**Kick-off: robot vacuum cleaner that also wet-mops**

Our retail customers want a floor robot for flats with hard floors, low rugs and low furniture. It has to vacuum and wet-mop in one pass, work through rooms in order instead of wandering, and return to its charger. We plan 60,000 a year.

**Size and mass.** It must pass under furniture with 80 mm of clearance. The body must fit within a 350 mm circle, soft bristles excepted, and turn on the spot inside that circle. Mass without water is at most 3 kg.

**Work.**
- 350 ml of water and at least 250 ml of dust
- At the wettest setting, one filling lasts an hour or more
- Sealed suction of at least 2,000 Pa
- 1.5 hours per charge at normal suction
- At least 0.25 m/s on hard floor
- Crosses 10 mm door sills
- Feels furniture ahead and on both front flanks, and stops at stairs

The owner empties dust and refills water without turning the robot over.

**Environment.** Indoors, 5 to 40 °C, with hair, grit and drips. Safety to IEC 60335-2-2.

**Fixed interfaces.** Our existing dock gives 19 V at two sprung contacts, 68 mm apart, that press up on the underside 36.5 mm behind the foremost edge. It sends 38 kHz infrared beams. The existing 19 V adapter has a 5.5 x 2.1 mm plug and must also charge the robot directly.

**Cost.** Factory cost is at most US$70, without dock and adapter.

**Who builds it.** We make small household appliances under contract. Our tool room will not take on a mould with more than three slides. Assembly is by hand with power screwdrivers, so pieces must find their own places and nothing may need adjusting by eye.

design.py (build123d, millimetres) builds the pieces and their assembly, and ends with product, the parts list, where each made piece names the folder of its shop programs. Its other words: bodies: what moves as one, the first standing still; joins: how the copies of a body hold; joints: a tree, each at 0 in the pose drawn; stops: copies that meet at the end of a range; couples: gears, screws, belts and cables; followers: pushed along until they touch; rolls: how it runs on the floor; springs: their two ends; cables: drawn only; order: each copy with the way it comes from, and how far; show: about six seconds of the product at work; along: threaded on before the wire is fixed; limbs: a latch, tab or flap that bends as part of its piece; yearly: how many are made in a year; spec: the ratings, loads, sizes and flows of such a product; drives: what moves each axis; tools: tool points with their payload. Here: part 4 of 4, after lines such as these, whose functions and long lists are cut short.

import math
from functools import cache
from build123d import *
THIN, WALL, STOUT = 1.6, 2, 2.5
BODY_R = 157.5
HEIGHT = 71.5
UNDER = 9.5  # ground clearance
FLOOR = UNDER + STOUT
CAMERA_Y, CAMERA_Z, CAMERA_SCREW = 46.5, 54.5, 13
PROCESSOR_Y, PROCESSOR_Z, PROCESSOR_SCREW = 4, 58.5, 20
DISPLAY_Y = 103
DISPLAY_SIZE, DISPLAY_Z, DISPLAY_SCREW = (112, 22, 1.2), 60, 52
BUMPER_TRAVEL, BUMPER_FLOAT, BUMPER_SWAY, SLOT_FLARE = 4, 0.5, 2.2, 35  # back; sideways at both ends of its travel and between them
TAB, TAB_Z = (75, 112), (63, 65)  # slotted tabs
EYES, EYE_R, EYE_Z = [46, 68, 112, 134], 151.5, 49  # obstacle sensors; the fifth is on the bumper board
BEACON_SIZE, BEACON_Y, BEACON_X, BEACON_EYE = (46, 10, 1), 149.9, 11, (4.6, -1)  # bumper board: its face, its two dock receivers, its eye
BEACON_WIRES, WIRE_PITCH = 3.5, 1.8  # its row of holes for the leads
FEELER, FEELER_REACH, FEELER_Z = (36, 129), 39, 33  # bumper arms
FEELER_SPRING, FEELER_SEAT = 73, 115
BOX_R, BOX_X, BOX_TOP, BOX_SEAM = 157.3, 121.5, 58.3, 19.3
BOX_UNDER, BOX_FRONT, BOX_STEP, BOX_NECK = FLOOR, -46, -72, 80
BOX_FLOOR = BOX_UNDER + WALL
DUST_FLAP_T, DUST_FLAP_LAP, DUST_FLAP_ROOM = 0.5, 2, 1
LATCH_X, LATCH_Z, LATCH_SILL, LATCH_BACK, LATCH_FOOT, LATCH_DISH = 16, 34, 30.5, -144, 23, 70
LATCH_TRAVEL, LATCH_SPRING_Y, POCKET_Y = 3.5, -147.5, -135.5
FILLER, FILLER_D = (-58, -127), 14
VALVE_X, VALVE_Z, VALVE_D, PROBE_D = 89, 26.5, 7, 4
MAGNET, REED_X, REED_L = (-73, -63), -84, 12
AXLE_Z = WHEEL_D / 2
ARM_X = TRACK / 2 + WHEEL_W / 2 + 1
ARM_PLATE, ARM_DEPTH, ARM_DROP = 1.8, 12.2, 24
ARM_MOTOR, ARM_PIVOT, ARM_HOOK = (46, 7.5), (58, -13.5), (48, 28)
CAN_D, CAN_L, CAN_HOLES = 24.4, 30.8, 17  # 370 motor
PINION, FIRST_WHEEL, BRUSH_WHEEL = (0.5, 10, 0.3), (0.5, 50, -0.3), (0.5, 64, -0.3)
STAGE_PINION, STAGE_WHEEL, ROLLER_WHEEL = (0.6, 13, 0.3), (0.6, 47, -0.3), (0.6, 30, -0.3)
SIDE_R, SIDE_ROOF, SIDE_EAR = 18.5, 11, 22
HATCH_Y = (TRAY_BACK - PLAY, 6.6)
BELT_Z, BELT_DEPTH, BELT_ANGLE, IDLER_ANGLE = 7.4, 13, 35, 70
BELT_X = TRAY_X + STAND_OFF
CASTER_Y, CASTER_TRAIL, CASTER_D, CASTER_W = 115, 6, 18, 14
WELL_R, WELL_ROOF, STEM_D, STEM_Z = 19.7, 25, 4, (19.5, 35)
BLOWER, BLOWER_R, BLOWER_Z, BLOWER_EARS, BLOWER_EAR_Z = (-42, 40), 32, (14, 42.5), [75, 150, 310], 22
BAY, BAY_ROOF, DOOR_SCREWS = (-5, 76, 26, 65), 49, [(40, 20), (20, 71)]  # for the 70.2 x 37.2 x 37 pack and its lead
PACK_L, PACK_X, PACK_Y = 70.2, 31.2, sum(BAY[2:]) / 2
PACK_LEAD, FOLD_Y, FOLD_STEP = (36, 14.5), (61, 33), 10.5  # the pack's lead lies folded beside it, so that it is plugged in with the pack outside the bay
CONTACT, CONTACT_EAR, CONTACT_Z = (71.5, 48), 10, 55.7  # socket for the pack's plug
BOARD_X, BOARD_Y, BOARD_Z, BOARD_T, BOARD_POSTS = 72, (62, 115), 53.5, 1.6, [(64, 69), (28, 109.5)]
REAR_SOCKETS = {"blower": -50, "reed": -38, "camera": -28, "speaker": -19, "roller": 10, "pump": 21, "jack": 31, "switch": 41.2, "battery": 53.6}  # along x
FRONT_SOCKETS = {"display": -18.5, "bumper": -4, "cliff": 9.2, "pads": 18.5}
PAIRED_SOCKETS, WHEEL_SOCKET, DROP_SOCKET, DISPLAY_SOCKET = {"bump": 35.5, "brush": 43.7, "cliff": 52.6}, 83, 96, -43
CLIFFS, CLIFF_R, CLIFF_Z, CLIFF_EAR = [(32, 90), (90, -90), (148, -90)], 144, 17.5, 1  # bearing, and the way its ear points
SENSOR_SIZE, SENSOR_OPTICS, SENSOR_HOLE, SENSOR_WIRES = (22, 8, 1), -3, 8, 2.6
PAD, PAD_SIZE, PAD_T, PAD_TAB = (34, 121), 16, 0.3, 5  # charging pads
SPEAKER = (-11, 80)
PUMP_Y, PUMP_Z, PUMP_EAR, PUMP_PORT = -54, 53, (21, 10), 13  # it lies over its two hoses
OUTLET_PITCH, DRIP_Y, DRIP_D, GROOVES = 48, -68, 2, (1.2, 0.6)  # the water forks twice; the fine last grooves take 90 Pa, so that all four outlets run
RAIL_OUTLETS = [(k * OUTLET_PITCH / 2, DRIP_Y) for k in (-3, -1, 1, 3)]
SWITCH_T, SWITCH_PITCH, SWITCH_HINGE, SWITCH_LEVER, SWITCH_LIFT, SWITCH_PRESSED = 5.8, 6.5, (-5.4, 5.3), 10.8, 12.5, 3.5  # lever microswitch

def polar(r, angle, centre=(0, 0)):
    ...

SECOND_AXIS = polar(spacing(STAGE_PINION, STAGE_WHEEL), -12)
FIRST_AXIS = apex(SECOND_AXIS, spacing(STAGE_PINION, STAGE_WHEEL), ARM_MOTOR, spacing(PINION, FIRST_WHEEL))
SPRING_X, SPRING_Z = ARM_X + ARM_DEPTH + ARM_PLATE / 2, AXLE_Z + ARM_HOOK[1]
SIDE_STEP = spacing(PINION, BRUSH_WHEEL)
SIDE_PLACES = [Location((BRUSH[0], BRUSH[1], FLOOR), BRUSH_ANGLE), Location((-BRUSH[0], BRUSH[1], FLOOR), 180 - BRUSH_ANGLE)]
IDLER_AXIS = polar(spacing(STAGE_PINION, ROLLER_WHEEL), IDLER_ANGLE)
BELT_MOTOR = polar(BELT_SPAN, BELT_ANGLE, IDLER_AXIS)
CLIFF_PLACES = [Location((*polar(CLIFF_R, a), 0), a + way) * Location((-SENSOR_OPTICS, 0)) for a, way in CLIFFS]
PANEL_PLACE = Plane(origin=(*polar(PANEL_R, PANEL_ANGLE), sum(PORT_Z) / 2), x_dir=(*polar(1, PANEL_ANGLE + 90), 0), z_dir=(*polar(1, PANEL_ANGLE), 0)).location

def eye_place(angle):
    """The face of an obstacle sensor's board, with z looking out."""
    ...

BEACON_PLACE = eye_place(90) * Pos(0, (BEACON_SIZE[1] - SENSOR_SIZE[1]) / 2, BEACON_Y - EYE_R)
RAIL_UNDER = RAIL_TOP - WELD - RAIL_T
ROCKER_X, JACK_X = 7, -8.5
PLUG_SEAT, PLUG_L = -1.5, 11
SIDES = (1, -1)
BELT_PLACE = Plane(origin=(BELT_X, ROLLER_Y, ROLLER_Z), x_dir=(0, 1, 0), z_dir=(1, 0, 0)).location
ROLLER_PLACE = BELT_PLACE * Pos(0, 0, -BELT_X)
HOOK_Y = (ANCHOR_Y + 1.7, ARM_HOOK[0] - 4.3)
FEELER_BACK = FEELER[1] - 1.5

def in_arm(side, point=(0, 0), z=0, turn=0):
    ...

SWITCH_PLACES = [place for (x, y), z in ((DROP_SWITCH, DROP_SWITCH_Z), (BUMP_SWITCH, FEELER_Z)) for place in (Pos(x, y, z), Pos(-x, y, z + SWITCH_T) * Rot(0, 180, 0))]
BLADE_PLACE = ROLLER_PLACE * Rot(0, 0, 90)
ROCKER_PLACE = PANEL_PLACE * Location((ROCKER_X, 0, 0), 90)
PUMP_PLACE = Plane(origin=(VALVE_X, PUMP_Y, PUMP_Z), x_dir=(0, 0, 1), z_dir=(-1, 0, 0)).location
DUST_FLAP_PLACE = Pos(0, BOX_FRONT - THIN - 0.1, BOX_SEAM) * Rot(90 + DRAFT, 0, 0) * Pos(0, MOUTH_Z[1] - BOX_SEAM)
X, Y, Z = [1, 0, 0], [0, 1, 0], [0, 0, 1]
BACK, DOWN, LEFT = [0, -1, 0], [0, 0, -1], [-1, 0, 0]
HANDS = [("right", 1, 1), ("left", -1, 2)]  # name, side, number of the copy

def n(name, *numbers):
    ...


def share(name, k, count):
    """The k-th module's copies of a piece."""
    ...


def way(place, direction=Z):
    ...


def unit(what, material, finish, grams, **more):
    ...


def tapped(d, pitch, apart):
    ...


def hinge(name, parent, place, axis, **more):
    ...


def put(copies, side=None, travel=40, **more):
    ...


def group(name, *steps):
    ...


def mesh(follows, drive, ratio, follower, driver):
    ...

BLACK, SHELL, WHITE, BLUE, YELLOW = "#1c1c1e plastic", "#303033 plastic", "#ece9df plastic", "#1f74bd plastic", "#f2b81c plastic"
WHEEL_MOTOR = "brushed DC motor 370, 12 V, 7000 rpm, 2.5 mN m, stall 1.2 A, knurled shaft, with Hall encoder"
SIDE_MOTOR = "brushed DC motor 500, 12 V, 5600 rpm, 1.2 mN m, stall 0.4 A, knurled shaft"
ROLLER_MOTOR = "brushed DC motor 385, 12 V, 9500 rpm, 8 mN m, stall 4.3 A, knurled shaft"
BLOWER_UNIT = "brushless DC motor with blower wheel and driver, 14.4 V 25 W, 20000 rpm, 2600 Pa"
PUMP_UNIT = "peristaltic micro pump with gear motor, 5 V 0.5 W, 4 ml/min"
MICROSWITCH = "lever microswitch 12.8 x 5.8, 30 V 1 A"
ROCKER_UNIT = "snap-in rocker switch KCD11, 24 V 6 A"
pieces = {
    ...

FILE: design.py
    **{f"{name} screw": {"bought": "TAPPING 2.2x6.5"} for name in ("Camera", "Processor", "Display", "Bumper arm", "Brush", "Belt cover", "Duct", "Pump", "Cliff", "Door", "Panel", "Contact")},
    **{f"{name} screw": {"bought": "TAPPING 2.2x9.5"} for name in ("Cover", "Side case")},
    **{f"{name} screw": {"bought": "TAPPING 2.9x9.5"} for name in ("Shell", "Sleeve", "Pivot", "Tray", "Board")},
    "Belt case screw": {"bought": "TAPPING 2.2x13"}, "Weight screw": {"bought": "TAPPING 2.9x32"}, "Blower screw": {"bought": "TAPPING 2.9x13"},
    "Wheel motor screw": {"bought": "ISO7045 M3x4"}, "Side motor screw": {"bought": "ISO7045 M2.5x4"}, "Roller motor screw": {"bought": "ISO7045 M2.5x4"},
    "Gear pin": {"bought": "ISO2338 2x14"}, "Idler pin": {"bought": "ISO2338 2x18"}, "Brush gear pin": {"bought": "ISO2338 2x12"}, "Caster pin": unit("pin 2 x 20 with one knurled end", "stainless steel 303", "stainless steel", 0.5), "Pivot pin": {"bought": "ISO2338 3x36"}, "Roller pin": {"bought": "ISO2338 3x20"},
    "Clip": {"bought": "DIN6799 3.2"}, "Axle clip": {"bought": "DIN6799 2.3"}, "Arm washer": {"bought": "ISO7089 M2.5"}, "Magnet": {"bought": "MAGNET 6x3"},
    **{f"{name} bush": unit("sintered bronze bush 4 x 8 x 4", "sintered bronze", "bronze", 1) for name in ("Axle", "Drive")},
    "Cap bush": unit("sintered bronze bush 3 x 6 x 4", "sintered bronze", "bronze", 0.6),
    "Wheel motor": unit(WHEEL_MOTOR, "steel", "zinc steel", 53, threads=tapped(3, 0.5, CAN_HOLES)), "Wheel motor shaft": unit(WHEEL_MOTOR, "steel", "steel", 3),
    "Side motor": unit(SIDE_MOTOR, "steel", "zinc steel", 44, threads=tapped(2.5, 0.45, 17)), "Side motor shaft": unit(SIDE_MOTOR, "steel", "steel", 0.7),
    "Roller motor": unit(ROLLER_MOTOR, "steel", "zinc steel", 75, threads=tapped(2.5, 0.45, 16)), "Roller motor shaft": unit(ROLLER_MOTOR, "steel", "steel", 1.6),
    "Belt": unit("timing belt round-tooth 2 mm, 4 wide, endless, 112 long, 56 teeth", "rubber", "black rubber", 0.6, flexible=True),
    "Blower": unit(BLOWER_UNIT, "PBT", BLACK, 110), "Impeller": unit(BLOWER_UNIT, "PBT", WHITE, 25), "Blower mount": unit("rubber grommet mount 4 x 6.4 x 9", "rubber", "black rubber", 0.3),
    "Mount sleeve": unit("spacer sleeve 3.1 x 4 x 6", "brass", "brass", 0.25),
    "Pump": unit(PUMP_UNIT, "acetal", WHITE, 16), "Pump rotor": unit(PUMP_UNIT, "acetal", BLACK, 1),
    "Hose": unit("silicone hose 3 x 4.6", "silicone", "white rubber", 0.3, tube=4.6), "Tank valve": unit("self-closing slit valve for a 7 mm hole and a 4 mm probe", "silicone", "white rubber", 0.2),
    "Bristle tuft": unit("nylon bristle tuft, 0.2 mm filament", "nylon", "black", 0.4, flexible=True), "Bristle row": unit("nylon strip brush with a dovetail root, 0.15 mm filament", "nylon", "black", 1.5, flexible=True),
    "Hook tape": unit("self-adhesive hook tape, 10 wide", "nylon", "black", 0.4),
    "Filter": unit("pleated HEPA filter 77 x 31 x 8", "paper", "white", 4), "Filter screen": unit("nylon filter mesh, 80 mesh", "nylon", "grey", 0.3),
    "Processor": unit("visual SLAM processor module with heat sink, 5 V 1.5 W", "FR4", "black", 13),
    "Camera": unit("fixed-focus camera module, 120 degrees, 3.3 V 0.3 W", "FR4", "black", 4), "Camera window": unit("cover glass 14 x 0.7", "glass", "clear", 0.3),
    "Battery": unit("lithium-ion pack 4 x 18650, 14.8 V 3200 mAh, with protection board, thermistor and a 90 mm lead", "cells", "#2f6fd0 plastic", 196),
    "Battery contact": unit("keyed three-way panel socket, 3 pitch, 5 A", "pbt", BLACK, 1), "Battery plug": unit("keyed three-way plug with a friction lock, 3 pitch, 5 A, on the pack's lead", "pa66", WHITE, 0.6),
    "Speaker": unit("mylar speaker 20 mm, 8 ohm 0.5 W", "steel", "zinc steel", 2.5), "Reed switch": unit("reed switch in a case 12 x 3 x 3.5, 0.5 A", "ABS", BLACK, 0.4),
    "Microswitch": unit(MICROSWITCH, "pbt", BLACK, 0.5), "Microswitch lever": unit(MICROSWITCH, "stainless steel 301", "stainless steel", 0.1),
    "Power switch": unit(ROCKER_UNIT, "pa66", BLACK, 1.4), "Rocker": unit(ROCKER_UNIT, "pa66", BLACK, 0.5),
    "Jack": {"bought": "JACK 5.5x2.1", "finish": BLACK}, "Jack nut": unit("panel nut M8x1", "brass", "nickel", 0.6, threads=[{"male": False, "d": 8, "pitch": 1, "from": [0, 0, 0], "to": [0, 0, 2]}]),
}

bodies = {
    "chassis": ["Chassis-1"],
    "bumper": ["Bumper-1", "Bumper window-1", "Bumper board-1", *share("Obstacle sensor", 1, 4), *share("Sensor hood", 1, 5)],
    "box": ["Box-1", "Box floor-1", "Box lid-1", "Lid gasket-1", "Filter frame-1", "Filter screen-1", "Filter-1", "Filter gasket-1", "Latch spring-1", "Filler cap-1", "Tank valve-1", "Magnet-1",
            "Dust flap-1", "Mop plate-1", *share("Hook tape", 1, 3), "Mop cloth-1"],
    "latch": ["Latch-1"],
    "roller": ["Roller gear-1", "Roller shaft-1", "Roller tube-1", *n("Roller end", 1, 2), "Roller blades-1", *n("Bristle row", 1, 2), "Roller pin-1"],
    "idler": ["Idler pulley-1"], "roller rotor": ["Roller motor shaft-1", "Motor pulley-1"], "blower": ["Impeller-1"], "pump": ["Pump rotor-1"], "rocker": ["Rocker-1"],
    "caster": ["Caster fork-1", "Caster stem-1", "Clip-1", "Caster pin-1"], "caster roller": ["Caster roller-1"],
}

joints = [
    {"name": "bumper", "type": "slide", "on": "chassis", "moves": "bumper", "at": [0, TAB[1], TAB_Z[0]], "axis": BACK, "range": [0, BUMPER_TRAVEL], "holds_by": "load"},  # an obstacle pushes it in, the two sprung arms push it out, and one side may yield alone
    {"name": "box", "type": "slide", "on": "chassis", "moves": "box", "at": [0, BOX_STEP, BOX_UNDER], "axis": BACK, "range": [0, 115], "after": {"latch": LATCH_TRAVEL}, "comes_out": True, "holds_by": ["Latch-1", "Top shell-1"]},
    {"name": "latch", "type": "slide", "on": "box", "moves": "latch", "at": [0, LATCH_BACK, LATCH_Z], "axis": DOWN, "range": [0, LATCH_TRAVEL]},
    hinge("roller", "chassis", ROLLER_PLACE, LEFT), hinge("idler", "chassis", BELT_PLACE * Pos(IDLER_AXIS), LEFT), hinge("roller rotor", "chassis", BELT_PLACE * Pos(BELT_MOTOR), LEFT),
    hinge("blower", "chassis", Pos(*BLOWER, BLOWER_Z[0]), DOWN), hinge("pump", "chassis", PUMP_PLACE, LEFT),
    hinge("rocker", "chassis", ROCKER_PLACE * Pos(0, 0, 0.75), way(ROCKER_PLACE, BACK), range=[0, 22], holds_by=["Rocker-1", "Power switch-1"]),
    hinge("caster", "chassis", Pos(0, CASTER_Y, WELL_ROOF), Z), hinge("caster roller", "caster", Pos(0, CASTER_Y - CASTER_TRAIL, CASTER_D / 2), LEFT),
]
couples = [
    mesh("idler", "roller", -ROLLER_WHEEL[1] / STAGE_PINION[1], "Idler pulley-1", "Roller gear-1"),
    {"follows": "roller rotor", "drive": "idler", "between": ["Motor pulley-1", "Idler pulley-1"], "belt": "Belt-1"},
]
limbs = [{"name": "dust flap", "of": "Dust flap-1", "box": [[-60, -20, -1], [60, 0, 2]], "at": [round(v, 2) for v in (DUST_FLAP_PLACE * Pos(0, 0, DUST_FLAP_T)).position], "axis": LEFT, "range": [0, 70]}]
stops = [
    {"joint": "bumper", "at": 0, "between": ["Bumper-1", "Top shell-1"]}, {"joint": "bumper", "at": BUMPER_TRAVEL, "between": ["Bumper-1", "Top shell-1"]},
    {"joint": "latch", "at": 0, "between": ["Latch-1", "Box-1"]}, {"joint": "latch", "at": LATCH_TRAVEL, "between": ["Latch-1", "Box floor-1"]},
]
springs = [{"copy": "Latch spring-1", "from": ["box", [0, LATCH_SPRING_Y, BOX_FLOOR]], "to": ["latch", [0, LATCH_SPRING_Y, LATCH_Z]]}]
drives = [
    {"joint": "roller", "by": ["Roller motor-1", "Roller motor shaft-1"], "rated": 0.04, "peak": 0.095, "speed": 8100, "brake": False},
    {"joint": "blower", "by": ["Blower-1", "Impeller-1"], "rated": 0.01, "peak": 0.02, "speed": 120000, "brake": False},
    {"joint": "pump", "by": ["Pump-1", "Pump rotor-1"], "rated": 0.01, "peak": 0.03, "speed": 360, "brake": False},
]
joins = [
    *[[a, b, "glue"] for a, b in (("U panel-1", "Top shell-1"), ("Centre panel-1", "Top shell-1"), ("Camera bezel-1", "Top shell-1"), ("Camera window-1", "Camera bezel-1"), ("Bumper window-1", "Bumper-1"),
                                  ("Lid gasket-1", "Box-1"), ("Magnet-1", "Box floor-1"), ("Dust flap-1", "Box-1"), ("Filter screen-1", "Filter frame-1"), ("Filter-1", "Filter frame-1"), ("Filter gasket-1", "Filter frame-1"),
                                  ("Roller end-1", "Roller tube-1"), ("Roller end-2", "Roller tube-1"), ("Roller blades-1", "Roller tube-1"), ("Bristle row-1", "Roller blades-1"), ("Bristle row-2", "Roller blades-1"),
                                  ("Scraper-1", "Roller guard-1"), ("Blower seal-1", "Blower-1"), ("Box seal-1", "Roller tray-1"), ("Outlet seal-1", "Inlet duct-1"), ("Speaker-1", "Chassis-1"), ("Reed switch-1", "Chassis-1"))],
    *[[a, board, "glue"] for k, board in enumerate([*share("Obstacle sensor", 1, 4), "Bumper board-1"], 1) for a in ("Bumper window-1", f"Sensor hood-{k}")],
    *[[a, strip, "glue"] for strip in share("Hook tape", 1, 3) for a in ("Mop plate-1", "Mop cloth-1")],
    *[[c, f"Cliff housing-{k}", "glue"] for k in (1, 2, 3) for c in share("Cliff window", k, 2)], ["Touch spring-1", "Display board-1", "solder"],
    ["Box floor-1", "Box-1", "weld"], ["Inlet lid-1", "Inlet duct-1", "weld"], ["Water rail-1", "Chassis-1", "weld"],  # ultrasonic
    ["Box lid-1", "Box-1", "snap"], ["Roller guard-1", "Chassis-1", "snap"], ["Power switch-1", "Switch panel-1", "snap"], ["Water elbow-1", "Chassis-1", "glue"],
    *[[a, b, "press"] for a, b in (("Filter gasket-1", "Box lid-1"), ("Filler cap-1", "Box-1"), ("Mop plate-1", "Box floor-1"),
                                   ("Roller pin-1", "Roller end-2"), ("Cap bush-1", "Roller cap-1"), ("Drive bush-1", "Belt case-1"), ("Drive bush-2", "Belt case-1"), ("Roller gear-1", "Roller shaft-1"),
                                   ("Battery plug-1", "Battery contact-1"), ("Idler pin-1", "Belt case-1"), ("Motor pulley-1", "Roller motor shaft-1"),
                                   ("Caster stem-1", "Caster fork-1"), ("Caster pin-1", "Caster fork-1"), ("Hose-1", "Water elbow-1"), ("Hose-1", "Pump-1"), ("Hose-2", "Chassis-1"), ("Hose-2", "Pump-1"))],
    *[[c, "Chassis-1", "glue"] for c in share("Microswitch", 1, 4)],
    *[[c, "Chassis-1", "stake"] for c in n("Charging pad", 1, 2)],  # their tabs are folded over the floor
]
followers, modules = [], []
for hand, side, k in HANDS:
    arm, wheel, brush, feeler = f"{hand} arm", f"{hand} wheel", f"{hand} brush", f"{hand} bumper arm"
    case, cover = f"{hand.title()} arm case-1", f"{hand.title()} arm cover-1"
    out, inward, gearbox = [side, 0, 0], [-side, 0, 0], SIDE_PLACES[k - 1]
    bushes, pins, tufts = share("Axle bush", k, 2), share("Gear pin", k, 2), share("Bristle tuft", k, 3)
    bodies |= {
        arm: [case, cover, f"Wheel motor-{k}", f"Pivot pin-{k}", *bushes, *pins, *share("Cover screw", k, 3), *share("Wheel motor screw", k, 2)],
        wheel: [f"{name}-{k}" for name in ("Axle", "Output gear", "Wheel hub", "Tyre", "Axle clip")],
        f"{hand} second gear": n("Second gear", k), f"{hand} first gear": n("First gear", k), f"{hand} wheel rotor": [f"Wheel motor shaft-{k}", f"Pinion-{k}"],
        brush: [f"Brush output-{k}", f"Brush core-{k}", f"Brush hub-{k}", f"Brush screw-{k}", *tufts],
        f"{hand} brush gear": n("Brush gear", k), f"{hand} brush rotor": [f"Side motor shaft-{k}", f"Pinion-{k + 2}"],
        feeler: n("Bumper arm", k), f"{hand} drop lever": n("Microswitch lever", k), f"{hand} bump lever": n("Microswitch lever", k + 2),
    }
    drop, bump = SWITCH_PLACES[k - 1], SWITCH_PLACES[k + 1]
    joints += [
        hinge(arm, "chassis", in_arm(side, ARM_PIVOT), X, range=[0, ARM_DROP], lifted=True),
        hinge(wheel, arm, in_arm(side), LEFT), hinge(f"{hand} second gear", arm, in_arm(side, SECOND_AXIS), LEFT),
        hinge(f"{hand} first gear", arm, in_arm(side, FIRST_AXIS), LEFT), hinge(f"{hand} wheel rotor", arm, in_arm(side, ARM_MOTOR), LEFT),
        hinge(brush, "chassis", gearbox, [0, 0, side]), hinge(f"{hand} brush gear", "chassis", gearbox * Pos(SIDE_STEP, 0), [0, 0, side]),
        hinge(f"{hand} brush rotor", "chassis", gearbox * Pos(2 * SIDE_STEP, 0), [0, 0, side]),
        hinge(feeler, "chassis", Pos(side * FEELER[0], FEELER[1], FEELER_Z), [0, 0, -side], range=[0, 6]),
        hinge(f"{hand} drop lever", "chassis", drop * Pos(SWITCH_HINGE), way(drop, DOWN), range=[0, 10.5]),
        hinge(f"{hand} bump lever", "chassis", bump * Pos(SWITCH_HINGE), way(bump, DOWN), range=[0, 10.5]),
    ]
    couples += [
        mesh(f"{hand} second gear", wheel, -STAGE_WHEEL[1] / STAGE_PINION[1], f"Second gear-{k}", f"Output gear-{k}"),
        mesh(f"{hand} first gear", f"{hand} second gear", -STAGE_WHEEL[1] / STAGE_PINION[1], f"First gear-{k}", f"Second gear-{k}"),
        mesh(f"{hand} wheel rotor", f"{hand} first gear", -FIRST_WHEEL[1] / PINION[1], f"Pinion-{k}", f"First gear-{k}"),
        mesh(f"{hand} brush gear", brush, -BRUSH_WHEEL[1] / PINION[1], f"Brush gear-{k}", f"Brush output-{k}"),
        mesh(f"{hand} brush rotor", f"{hand} brush gear", -BRUSH_WHEEL[1] / PINION[1], f"Pinion-{k + 2}", f"Brush gear-{k}"),
    ]
    followers += [
        {"joint": feeler, "between": [f"Bumper arm-{k}", "Bumper-1"], "toward": -1},
        {"joint": f"{hand} bump lever", "between": [f"Microswitch lever-{k + 2}", f"Bumper arm-{k}"], "toward": -1},
        {"joint": f"{hand} drop lever", "between": [f"Microswitch lever-{k}", case], "toward": -1},
    ]
    stops += [{"joint": arm, "at": 0, "between": [case, "Top shell-1"]}, {"joint": arm, "at": ARM_DROP, "between": [case, "Chassis-1"]}]
    springs += [
        {"copy": f"Suspension spring-{k}", "from": ["chassis", [side * SPRING_X, HOOK_Y[0], SPRING_Z]], "to": [arm, [side * SPRING_X, HOOK_Y[1], SPRING_Z]]},
        {"copy": f"Bumper spring-{k}", "from": ["chassis", [side * FEELER_SPRING, FEELER_SEAT, FEELER_Z + SWITCH_T / 2]], "to": [feeler, [side * FEELER_SPRING, FEELER_BACK, FEELER_Z + SWITCH_T / 2]]},
    ]
    drives += [
        {"joint": wheel, "by": [f"Wheel motor-{k}", f"Wheel motor shaft-{k}"], "rated": 0.11, "peak": 0.45, "speed": 528, "brake": False},
        {"joint": brush, "by": [f"Side motor-{k}", f"Side motor shaft-{k}"], "rated": 0.035, "peak": 0.1, "speed": 780, "brake": False},
    ]
    joins += [[a, b, "press"] for a, b in ((bushes[0], case), (bushes[1], cover), (pins[0], case), (pins[1], case), (f"Pivot pin-{k}", case), (f"Pinion-{k}", f"Wheel motor shaft-{k}"), (f"Output gear-{k}", f"Axle-{k}"),
                                           (f"Pinion-{k + 2}", f"Side motor shaft-{k}"), (f"Brush gear pin-{k}", f"Side case-{k}"))]
    joins += [[f"Tyre-{k}", f"Wheel hub-{k}", "overmould"], *[[f"Brush hub-{k}", t, "overmould"] for t in [f"Brush core-{k}", *tufts]]]
    modules += [
        group(f"{hand} axle", put(n("Axle", k)), put(n("Output gear", k), out)),
        group(f"{hand} cover", put([cover]), put(bushes[1:], inward)),
        group(f"{hand} tyre", put(n("Wheel hub", k)), put(n("Tyre", k), out)),
        group(f"{hand} wheel module", put([case]), put([bushes[0], *pins], out), put([f"Wheel motor-{k}", f"Wheel motor shaft-{k}"], inward), put([f"Pinion-{k}", *share("Wheel motor screw", k, 2)], out),
              put([f"@{hand} axle"], out), put(n("First gear", k), out), put(n("Second gear", k), out), put([f"@{hand} cover"], out), put(share("Cover screw", k, 3), out),
              put([f"@{hand} tyre"], inward, 50), put(n("Axle clip", k), [0, -side, 0], 10), put(n("Pivot pin", k), inward)),
        group(f"{hand} gearbox", put(n("Side case", k)), put([f"Side motor-{k}", f"Side motor shaft-{k}"], Z), put([f"Pinion-{k + 2}", f"Brush gear pin-{k}", *share("Side motor screw", k, 2)], DOWN),
              put(n("Brush gear", k), DOWN), put(n("Brush output", k), DOWN), put(n("Side base", k), DOWN)),
        group(f"{hand} side brush", put([f"Brush core-{k}", *tufts]), put(n("Brush hub", k), Z)),
    ]

OUTWARD = way(PANEL_PLACE)
order = [
    *modules,
    group("caster", put(n("Caster fork")), put(n("Caster stem"), DOWN), put(n("Caster roller"), DOWN), put(n("Caster pin"), X)),
    group("belt drive", put(n("Belt case")), put(["Drive bush-2", "Idler pin-1"], X), put(["Drive bush-1"], LEFT), put(n("Roller shaft"), LEFT),
          put(["Roller motor-1", "Roller motor shaft-1"], LEFT), put(n("Roller motor screw", 1, 2), X), put(n("Roller gear"), X),
          put(n("Motor pulley"), X), put(n("Belt"), X), put(n("Idler pulley"), X), put(n("Belt cover"), X), put(share("Belt cover screw", 1, 3), X)),
    group("tray", put(n("Roller tray")), put(["@belt drive"], X, 60), put(n("Belt case screw", 1, 2), X)),
    group("bearing cap", put(n("Roller cap")), put(n("Cap bush"), X)),
    group("roller", put(n("Roller tube")), put(n("Roller blades"), X, 150), put(n("Bristle row", 1), way(BLADE_PLACE, Y)), put(n("Bristle row", 2), way(BLADE_PLACE, BACK)),
          put(n("Roller end", 1), X), put(n("Roller end", 2), LEFT), put(n("Roller pin"), LEFT), put(["@bearing cap"], LEFT)),
    group("blower", put(["Blower-1", "Impeller-1"]), put(n("Blower mount", 1, 2, 3), DOWN), put(n("Mount sleeve", 1, 2, 3), Z), put(n("Blower seal"), Z)),
    group("inlet", put(n("Inlet duct")), put(n("Inlet lid"), Z)),
    group("panel", put(n("Switch panel")), put(["Power switch-1", "Rocker-1"], OUTWARD), put(n("Jack"), OUTWARD), put(n("Jack nut"), [-v for v in OUTWARD])),
    *[group(f"eye {k}", put(n("Obstacle sensor", k)), put(n("Sensor hood", k), way(eye_place(a)))) for k, a in enumerate(EYES, 1)],
    group("eye 5", put(n("Bumper board")), put(n("Sensor hood", 5), Y)),
    *[group(f"cliff {k}", put(n("Cliff housing", k)), put(share("Cliff window", k, 2), DOWN)) for k in (1, 2, 3)],
    group("display", put(n("Display board")), put(n("Touch spring"), Z)),
    group("eyes", put(n("Bumper window")), *[put([f"@eye {k}"], Z) for k in range(1, 6)]),
    group("guard", put(n("Roller guard")), put(n("Scraper"), DOWN)),
    group("bumper", put(n("Bumper")), put(["@eyes"], Y)),
    group("camera", put(n("Camera bezel")), put(n("Camera window"), Z), put(n("Camera"), DOWN), put(n("Camera screw", 1, 2), DOWN)),
    group("top", put(n("Top shell")), put(["@camera"], Z), put(n("U panel"), Z), put(n("Centre panel"), Z), put(["@display"], DOWN), put(n("Processor"), DOWN), put([*n("Display screw", 1, 2), *n("Processor screw", 1, 2)], DOWN),
          put(["@bumper"], DOWN, 70), put(n("Bumper sleeve", 1, 2), DOWN), put(n("Sleeve screw", 1, 2), DOWN)),
    group("filter", put(n("Filter frame")), put(n("Filter screen"), Z), put(n("Filter"), Z), put(n("Filter gasket"), Z)),
    group("lid", put(n("Box lid")), put(["@filter"], DOWN)),
    group("box floor", put(n("Box floor")), put(n("Magnet"), Z)),
    group("mop", put(n("Mop plate")), put(share("Hook tape", 1, 3), DOWN), put(n("Mop cloth"), DOWN)),
    group("box", put(n("Box")), put(n("Dust flap"), path=[[0, -5, 0], [0, 0, -40]]), put(n("Latch"), DOWN, 50), put(n("Latch spring"), DOWN), put(["@box floor"], DOWN), put(n("Tank valve"), Y),
          put(["Lid gasket-1", "Filler cap-1"], Z), put(["@lid"], Z), put(["@mop"], DOWN)),
    put(n("Chassis")), put([*n("Charging pad", 1, 2), "Water rail-1"], DOWN), put(["Speaker-1", "Reed switch-1", "Water elbow-1"], Z, 60), *[put([f"@cliff {k}"], Z, 60) for k in (1, 2, 3)],
    put(n("Cliff sensor", 1, 2, 3), Z), put(n("Cliff screw", 1, 2, 3), Z), put(["@caster"], DOWN), put(n("Clip"), LEFT, 10), put(n("Counterweight"), Z), put(n("Weight screw", 1, 2), Z),
    put(["@right wheel module"], Z, 70), put(["@left wheel module"], Z, 70), put(share("Pivot keeper", 1, 4), path=[[0, 5, 0], [0, 0, 50]]), put(share("Pivot screw", 1, 4), Z), put(n("Suspension spring", 1, 2), Z),
    put(["@tray"], Z, 70), put(share("Tray screw", 1, 4), Z), put(["@right gearbox"], Z, 60), put(["@left gearbox"], Z, 60), put(share("Side case screw", 1, 6), Z),
    put(["@blower"], Z, 60), put(n("Blower screw", 1, 2, 3), Z), put(n("Exhaust duct"), Z, 60), put(["@inlet"], Z), put(share("Duct screw", 1, 4), Z), put(n("Box seal"), BACK), put(n("Outlet seal"), BACK),
    put(n("Hose", 1, 2), Z), put(["Pump-1", "Pump rotor-1"], Z), put(n("Pump screw", 1, 2), Z), put(["@panel"], Z, 60), put(n("Panel screw", 1, 2), Z),
    *[put([f"Microswitch-{k}", f"Microswitch lever-{k}"], Z) for k in (1, 2, 3, 4)],
    put(n("Bumper arm", 1, 2), Z), put(n("Arm washer", 1, 2), Z), put(n("Bumper arm screw", 1, 2), Z), put(n("Bumper spring", 1, 2), Z),
    put(n("Battery contact"), Z), put(n("Contact screw", 1, 2), Z), put(n("Main board"), Z), put(share("Board screw", 1, 4), Z),
    # The guard is tilted, its rear tongues go in first, and it is swung up until its front hooks click
    put(["@roller"], path=[[-5.2, 0, 0], [0, 0, -50]]), put(["@guard"], turn={"at": [0, HATCH_Y[0], UNDER], "axis": LEFT, "angle": 20}, path=[[0, 1.2, -0.4], [0, 0, -40]]),
    put(["@box"], BACK, 120), put(["@top"], Z, 70), put(share("Shell screw", 1, 6), DOWN, 60),
    put(n("Battery plug"), DOWN, 50), put(n("Battery"), DOWN, 50), put(n("Battery door"), DOWN), put(n("Door screw", 1, 2), DOWN),
    put(["@right side brush"], DOWN), put(["@left side brush"], DOWN), put(n("Brush screw", 1, 2), DOWN),
]


# Wiring

PLUG_Z = BOARD_Z + BOARD_T + 2.4
RED, DARK, GREY = "red rubber", "black rubber", "grey rubber"
THREE_CORES, FOUR_CORES = [RED, "yellow rubber", DARK], [RED, DARK, "yellow rubber", "white rubber"]


def lead(d, finish, corners, body="chassis", ends_on=None, fixed=3, carried=2):
    """A lead from corner to corner, with bends of 3.2 diameters. With ends_on, it hangs free between its first points, which are fixed, and its last, which that body carries."""
    corners, points = [Vector(c) for c in corners], []
    ways = [(b - a).normalized() for a, b in zip(corners, corners[1:])]
    for corner, before, after in zip(corners[1:], ways, ways[1:]):
        reach = 3.2 * d * math.tan(math.radians(before.get_angle(after)) / 2)
        points += [(corner - before * reach, before), (corner + after * reach, after)]
    points = [(corners[0], ways[0]), *points, (corners[-1], ways[-1])]
    through = [[body, [round(v, 2) for v in p], [round(v, 3) for v in heading]] for p, heading in points]
    if ends_on:
        through = through[:fixed] + [[ends_on, *p[1:]] for p in through[-carried:]]
    return {"d": d, "finish": finish, "through": through}


def pair(d, run, plus, minus, red_side=1):
    """A red and a black wire that run side by side, the red one on that side along x, and part for their terminals."""
    step = Vector(0.55, 0.55, 0.55) * d * red_side
    return [lead(d, finish, [Vector(c) + step * k for c in run] + tail) for k, finish, tail in ((1, RED, plus), (-1, DARK, minus))]


def loom(d, finishes, corners, across=X, **ends):
    """Wires that lie side by side along one way, mitred at its corners."""
    corners, across, shifts = [Vector(c) for c in corners], Vector(*across) * 1.05 * d, []
    ways = [(b - a).normalized() for a, b in zip(corners, corners[1:])]
    for before, after in zip([ways[0], *ways], [*ways, ways[-1]]):
        across = across - before * across.dot(before)
        across = across - before * (across.dot(after) / (1 + before.dot(after)))
        shifts.append(across)
    return [lead(d, finish, [c + shift * (k - (len(finishes) - 1) / 2) for c, shift in zip(corners, shifts)], **ends) for k, finish in enumerate(finishes)]


def rear(name, y):
    return [(REAR_SOCKETS[name], BOARD_Y[0] + 1, PLUG_Z), (REAR_SOCKETS[name], y, PLUG_Z)]


def front(x, y, z=PLUG_Z):
    return [(x, BOARD_Y[1] - 1, z), (x, y, z)]


def onto(place, z):
    """Straight down from that height on to a terminal."""
    x, y, end = place.position
    return [(x, y, z), (x, y, end)]


def panel_terminal(x, y, depth):
    before, end = [(PANEL_PLACE * Pos(x, y, -depth - back)).position for back in (4.3, 0)]
    return [(before.X, before.Y, PLUG_Z - 8), before, end]


def eye_wires(angle):
    return eye_place(angle) * Pos(SENSOR_WIRES, 0, -SENSOR_SIZE[2] - 1)


def beacon_wires(k):
    """The k-th hole from the middle of the bumper board's row."""
    return (BEACON_PLACE * Pos(k * WIRE_PITCH, BEACON_WIRES, -BEACON_SIZE[2] - 0.2)).position


def eye_branch(angle):
    """From three holes of the bumper board, along the bumper, to an obstacle sensor."""
    side = 1 if angle > 90 else -1
    start = beacon_wires(side * (9.5 if abs(angle - 90) < 30 else 6.5))
    run = [(*polar(147.5, b), 59.5) for b in range(90 + 11 * side, angle, 11 * side)]
    return [start, start + Vector(0, -3, 0), (start.X, start.Y - 3, 59.5), *run, *onto(eye_wires(angle), 59.5)]


def cliff_wires(k):
    return CLIFF_PLACES[k] * Pos(SENSOR_WIRES, 0, CLIFF_Z + SENSOR_SIZE[2])


def pack_lead():
    """From the end of the pack, to and fro in the bay, and up into its plug."""
    (y, z), x = PACK_LEAD, CONTACT[0]
    turns = [(x, end, z + (k + up) * FOLD_STEP) for k, end in enumerate(FOLD_Y) for up in (0, 1)]
    return [(PACK_X + PACK_L / 2, y, z), (x, y, z), *turns, (*CONTACT, turns[-1][2]), (*CONTACT, CONTACT_Z + PLUG_SEAT - PLUG_L)]


def roller_terminal(side):
    x, y, z = (BELT_PLACE * Location(BELT_MOTOR, BELT_ANGLE + 90) * Pos(side * 10.5, 0, -41)).position
    return [(34, y, z), (x, y, z)]


# Rails, all made on the main board:
#   VBAT 14.8 V, 4 A: from the pack by a 5 A fuse and the rocker switch, which cuts every drive. In reset, pull-downs hold every drive off.
#   CHARGE 19 V, 2 A: from the two pads or the jack, by diodes and a fuse, with a clamp and capacitors; the controller reads its voltage, and so feels the dock.
#     A BQ24650 charges the pack from it while the switch is on: 1 A up to 16.8 V, within the thermistor's window, and a flat pack at 0.1 A, all without the controller.
#   5 V, 1.5 A: TPS5430 from VBAT or CHARGE, whichever is higher, for display, speaker and pump, and by a switch for processor and camera.
#   3.3 V, 0.8 A: AMS1117 from 5 V, for controller, gyro, Wi-Fi and sensors. Asleep, the controller shuts off processor, Wi-Fi, amplifier and the sensors' LEDs.
# Drives and inputs; sockets of one size take only leads of one kind:
#   Wheel motors (limited to 0.64 A, which is 0.45 N m at the wheel): a DRV8870 each on timer 8, which also brakes; encoders to timers 2 and 3; six-core wheel lead, with the same pin order on both sides.
#   Roller motor (limited to 1.8 A) and side motors (to 0.18 A, which is 0.1 N m at the brush): a DRV8870 each, its current read at the shunt, so that a jam stops it; pairs.
#   Pump (0.1 A): an AO3400 with a diode; a pair. Blower (1.7 A): VBAT, PWM and speed signal to its own driver; four cores.
#   Processor: 5 V and UART; four cores, and four more to the camera. Display: 5 V, two-wire bus and touch key; five cores. Speaker: PAM8302; a pair.
#   Cliff and obstacle sensors: one AO3400 flashes all their LEDs, and the ADC reads each with the LED lit and dark; no difference, or full scale, counts as a drop.
#     Cliff sensors: three cores each. Bumper: one ten-core lead to the bumper board, which carries the two receivers for dock and remote control; three cores on to each obstacle sensor.
#   The leads to processor, display and bumper have loops, so that the top shell lifts 70 mm before they are unplugged.
#   Bumper switches, drop switches and the reed switch of the box: inputs; pairs.
FORK_Y, GAP_X = BAY[2] + 2, BELT_X + 17.8  # three pairs lie one over another in the forks, and then between belt cover and wheel well
LOW, MID, HIGH = PLUG_Z, PLUG_Z + 2.7, PLUG_Z + 5.2
cables = [
    *loom(1.6, THREE_CORES, [*rear("battery", CONTACT[1]), (CONTACT[0] - 3.2, CONTACT[1], PLUG_Z)]),
    *loom(1.2, THREE_CORES, pack_lead(), DOWN),
    *loom(1.1, FOUR_CORES, [*rear("blower", 51), (-66, 44, PLUG_Z), (-66, 44, BLOWER_Z[1])]),
    *loom(0.8, FOUR_CORES, [*rear("camera", 28), (-32, 18, PLUG_Z), (-32, -36, PLUG_Z), (-12, -36, PROCESSOR_Z + 1.7), (-12, PROCESSOR_Y - 15, PROCESSOR_Z + 1.7)]),
    *loom(0.5, FOUR_CORES, [(4, CAMERA_Y - 9, CAMERA_Z + 1.3), (4, 30, CAMERA_Z + 1.3), (4, 25, PROCESSOR_Z + 1.5), (4, PROCESSOR_Y + 13, PROCESSOR_Z + 1.5)]),
    *loom(0.7, [*FOUR_CORES, GREY], [*front(FRONT_SOCKETS["display"], 121), (-25.5, 121, 50), (-25.5, 121, 24), (-29.5, 126, 24), (-29.5, 126, DISPLAY_Z + 2), (DISPLAY_SOCKET, 126, DISPLAY_Z + 2),
                                     (DISPLAY_SOCKET, DISPLAY_Y + 10, DISPLAY_Z + 2)]),
    *pair(1.3, [*rear("roller", 58), (25, 56, PLUG_Z), (26, 44, PLUG_Z - 2.5), (26, 24, PLUG_Z - 2.5)], roller_terminal(1), roller_terminal(-1)),
    *pair(1, [*rear("pump", 44), (REAR_SOCKETS["pump"], FORK_Y, HIGH), (GAP_X, FORK_Y, HIGH), (GAP_X, -43, HIGH), (119, -46, HIGH)], *[[(119, PUMP_Y + y, PUMP_Z), (VALVE_X + 24, PUMP_Y + y, PUMP_Z)] for y in (-2, 2)], red_side=-1),
    *pair(1.1, [*rear("jack", 44), (REAR_SOCKETS["jack"], FORK_Y, MID), (GAP_X, FORK_Y, MID), (GAP_X, -42, MID), (116, -44, MID)], *[panel_terminal(JACK_X, y, 13) for y in (-2, 2)], red_side=-1),
    *pair(1.3, [*rear("switch", FORK_Y), (GAP_X, FORK_Y, LOW), (GAP_X, -41.5, LOW), (114, -41, LOW)], *[panel_terminal(ROCKER_X, y, 16) for y in (5, 0)]),
    *pair(0.9, [*rear("reed", 30), (-84.3, 20, PLUG_Z), (-84.3, -48, PLUG_Z - 6)], *[onto(Pos(REED_X, MAGNET[1] + y, FLOOR + REED_L), 36) for y in (0.9, -0.9)]),
    *pair(0.9, [*rear("speaker", 58.5), (-19, 58.5, 48)], *[onto(Pos(SPEAKER[0] + x, SPEAKER[1], FLOOR + 2.4), 46) for x in (6.2, -6.2)]),
    *pair(1.1, [*front(FRONT_SOCKETS["pads"], 118.5, PLUG_Z - 1.2), (FRONT_SOCKETS["pads"], 126, 51)], *[onto(Pos(s * (PAD[0] - 6.7), PAD[1], FLOOR + PAD_T), 51) for s in SIDES]),
    *loom(0.7, THREE_CORES, [*front(FRONT_SOCKETS["cliff"], 134), (FRONT_SOCKETS["cliff"], 134, 42), *onto(cliff_wires(1), 34)], LEFT),
    *loom(0.6, [RED, *[GREY] * 8, DARK], [*front(FRONT_SOCKETS["bumper"], 133), (FRONT_SOCKETS["bumper"], 133, 30), (FRONT_SOCKETS["bumper"], 139, 30), (FRONT_SOCKETS["bumper"], 139, 44),
                                          beacon_wires(0) - Vector(0, 6, 0), beacon_wires(0)], LEFT, ends_on="bumper", fixed=7),
    *[wire for a in EYES for wire in loom(0.5, THREE_CORES, eye_branch(a), body="bumper")],
]
for hand, side, k in HANDS:
    motor = SIDE_PLACES[k - 1] * Pos(2 * SIDE_STEP, 0, SIDE_ROOF + THIN + 22.5)
    tail, edge = (ARM_X - CAN_L - 2.6, ARM_MOTOR[0], AXLE_Z + ARM_MOTOR[1] - 9), BOARD_X - 1
    brush_x, bump_x, cliff_x = [side * PAIRED_SOCKETS[name] for name in ("brush", "bump", "cliff")]
    cables += [
        *loom(0.7, [*FOUR_CORES, GREY, GREY], [(side * x, y, z) for x, y, z in ((edge, WHEEL_SOCKET, PLUG_Z), (80, WHEEL_SOCKET, PLUG_Z), (80, WHEEL_SOCKET + 2, tail[2]), (80, *tail[1:]), tail)], [0, side, 0], ends_on=f"{hand} arm", carried=3),
        *pair(0.9, [(side * edge, DROP_SOCKET, PLUG_Z), (side * 100, DROP_SOCKET, PLUG_Z)], *[onto(SWITCH_PLACES[k - 1] * Pos(x, -4, SWITCH_T / 2), PLUG_Z - 4) for x in (-5, 0)]),
        *pair(0.9, [*front(bump_x, 121), (bump_x, 121, 49)], *[onto(SWITCH_PLACES[k + 1] * Pos(x, -3, SWITCH_T / 2), 44) for x in (-5, 0)]),
        *pair(1, [*front(brush_x, 120), (brush_x, 120, 48)], *[[(motor * Pos(0, y)).position] for y in (12.6, -12.6)]),
        *loom(0.7, THREE_CORES, [*front(cliff_x, 123), (side * 66, 123, 47), (side * 100, 96, 40), *onto(cliff_wires(2 * k - 2), 36)], LEFT),
    ]

product = {
    "name": "Robot vacuum and mop with ceiling camera",
    "yearly": 60000,
    "pieces": pieces,
    "bodies": bodies,
    "joins": joins,
    "joints": joints,
    "limbs": limbs,
    "stops": stops,
    "couples": couples,
    "followers": followers,
    "springs": springs,
    "drives": drives,
    "tools": [{"on": "Box floor-1", "at": [0, -115, 33], "payload_kg": 0.35}],
    "rolls": {"along": Y, "wheels": [["right wheel", "Tyre-1"], ["left wheel", "Tyre-2"], ["caster roller", "Caster roller-1"]]},
    "cables": cables,
    "order": order,
    "show": [
        {"move": {"roll": 300, "right brush": 720, "left brush": 720, "roller": 1440, "blower": 2880, "pump": 360, "dust flap": 60}, "seconds": 2.5, "steady": True},
        {"move": {"bumper": BUMPER_TRAVEL}, "seconds": 0.3},
        {"move": {"bumper": 0, "caster": 180}, "seconds": 0.4},
        {"move": {"roll": 150, "right brush": 1080, "left brush": 1080, "roller": 2160, "blower": 4320}, "seconds": 1.2},
        {"move": {"latch": LATCH_TRAVEL, "dust flap": 0}, "seconds": 0.3},
        {"move": {"box": 90}, "seconds": 1.3},
    ],
    "spec": {"size": [2 * BODY_R, 2 * BODY_R, HEIGHT], "grams": 2300, "volts": 14.8, "watts": 25, "run_hours": 1.5,
             "flows": [{"of": "water", "bar": 0.1, "in": [*FILLER, BOX_TOP - 8], "out": [*RAIL_OUTLETS[0], round(RAIL_UNDER, 1)], "bore": GROOVES[1]}]},
}
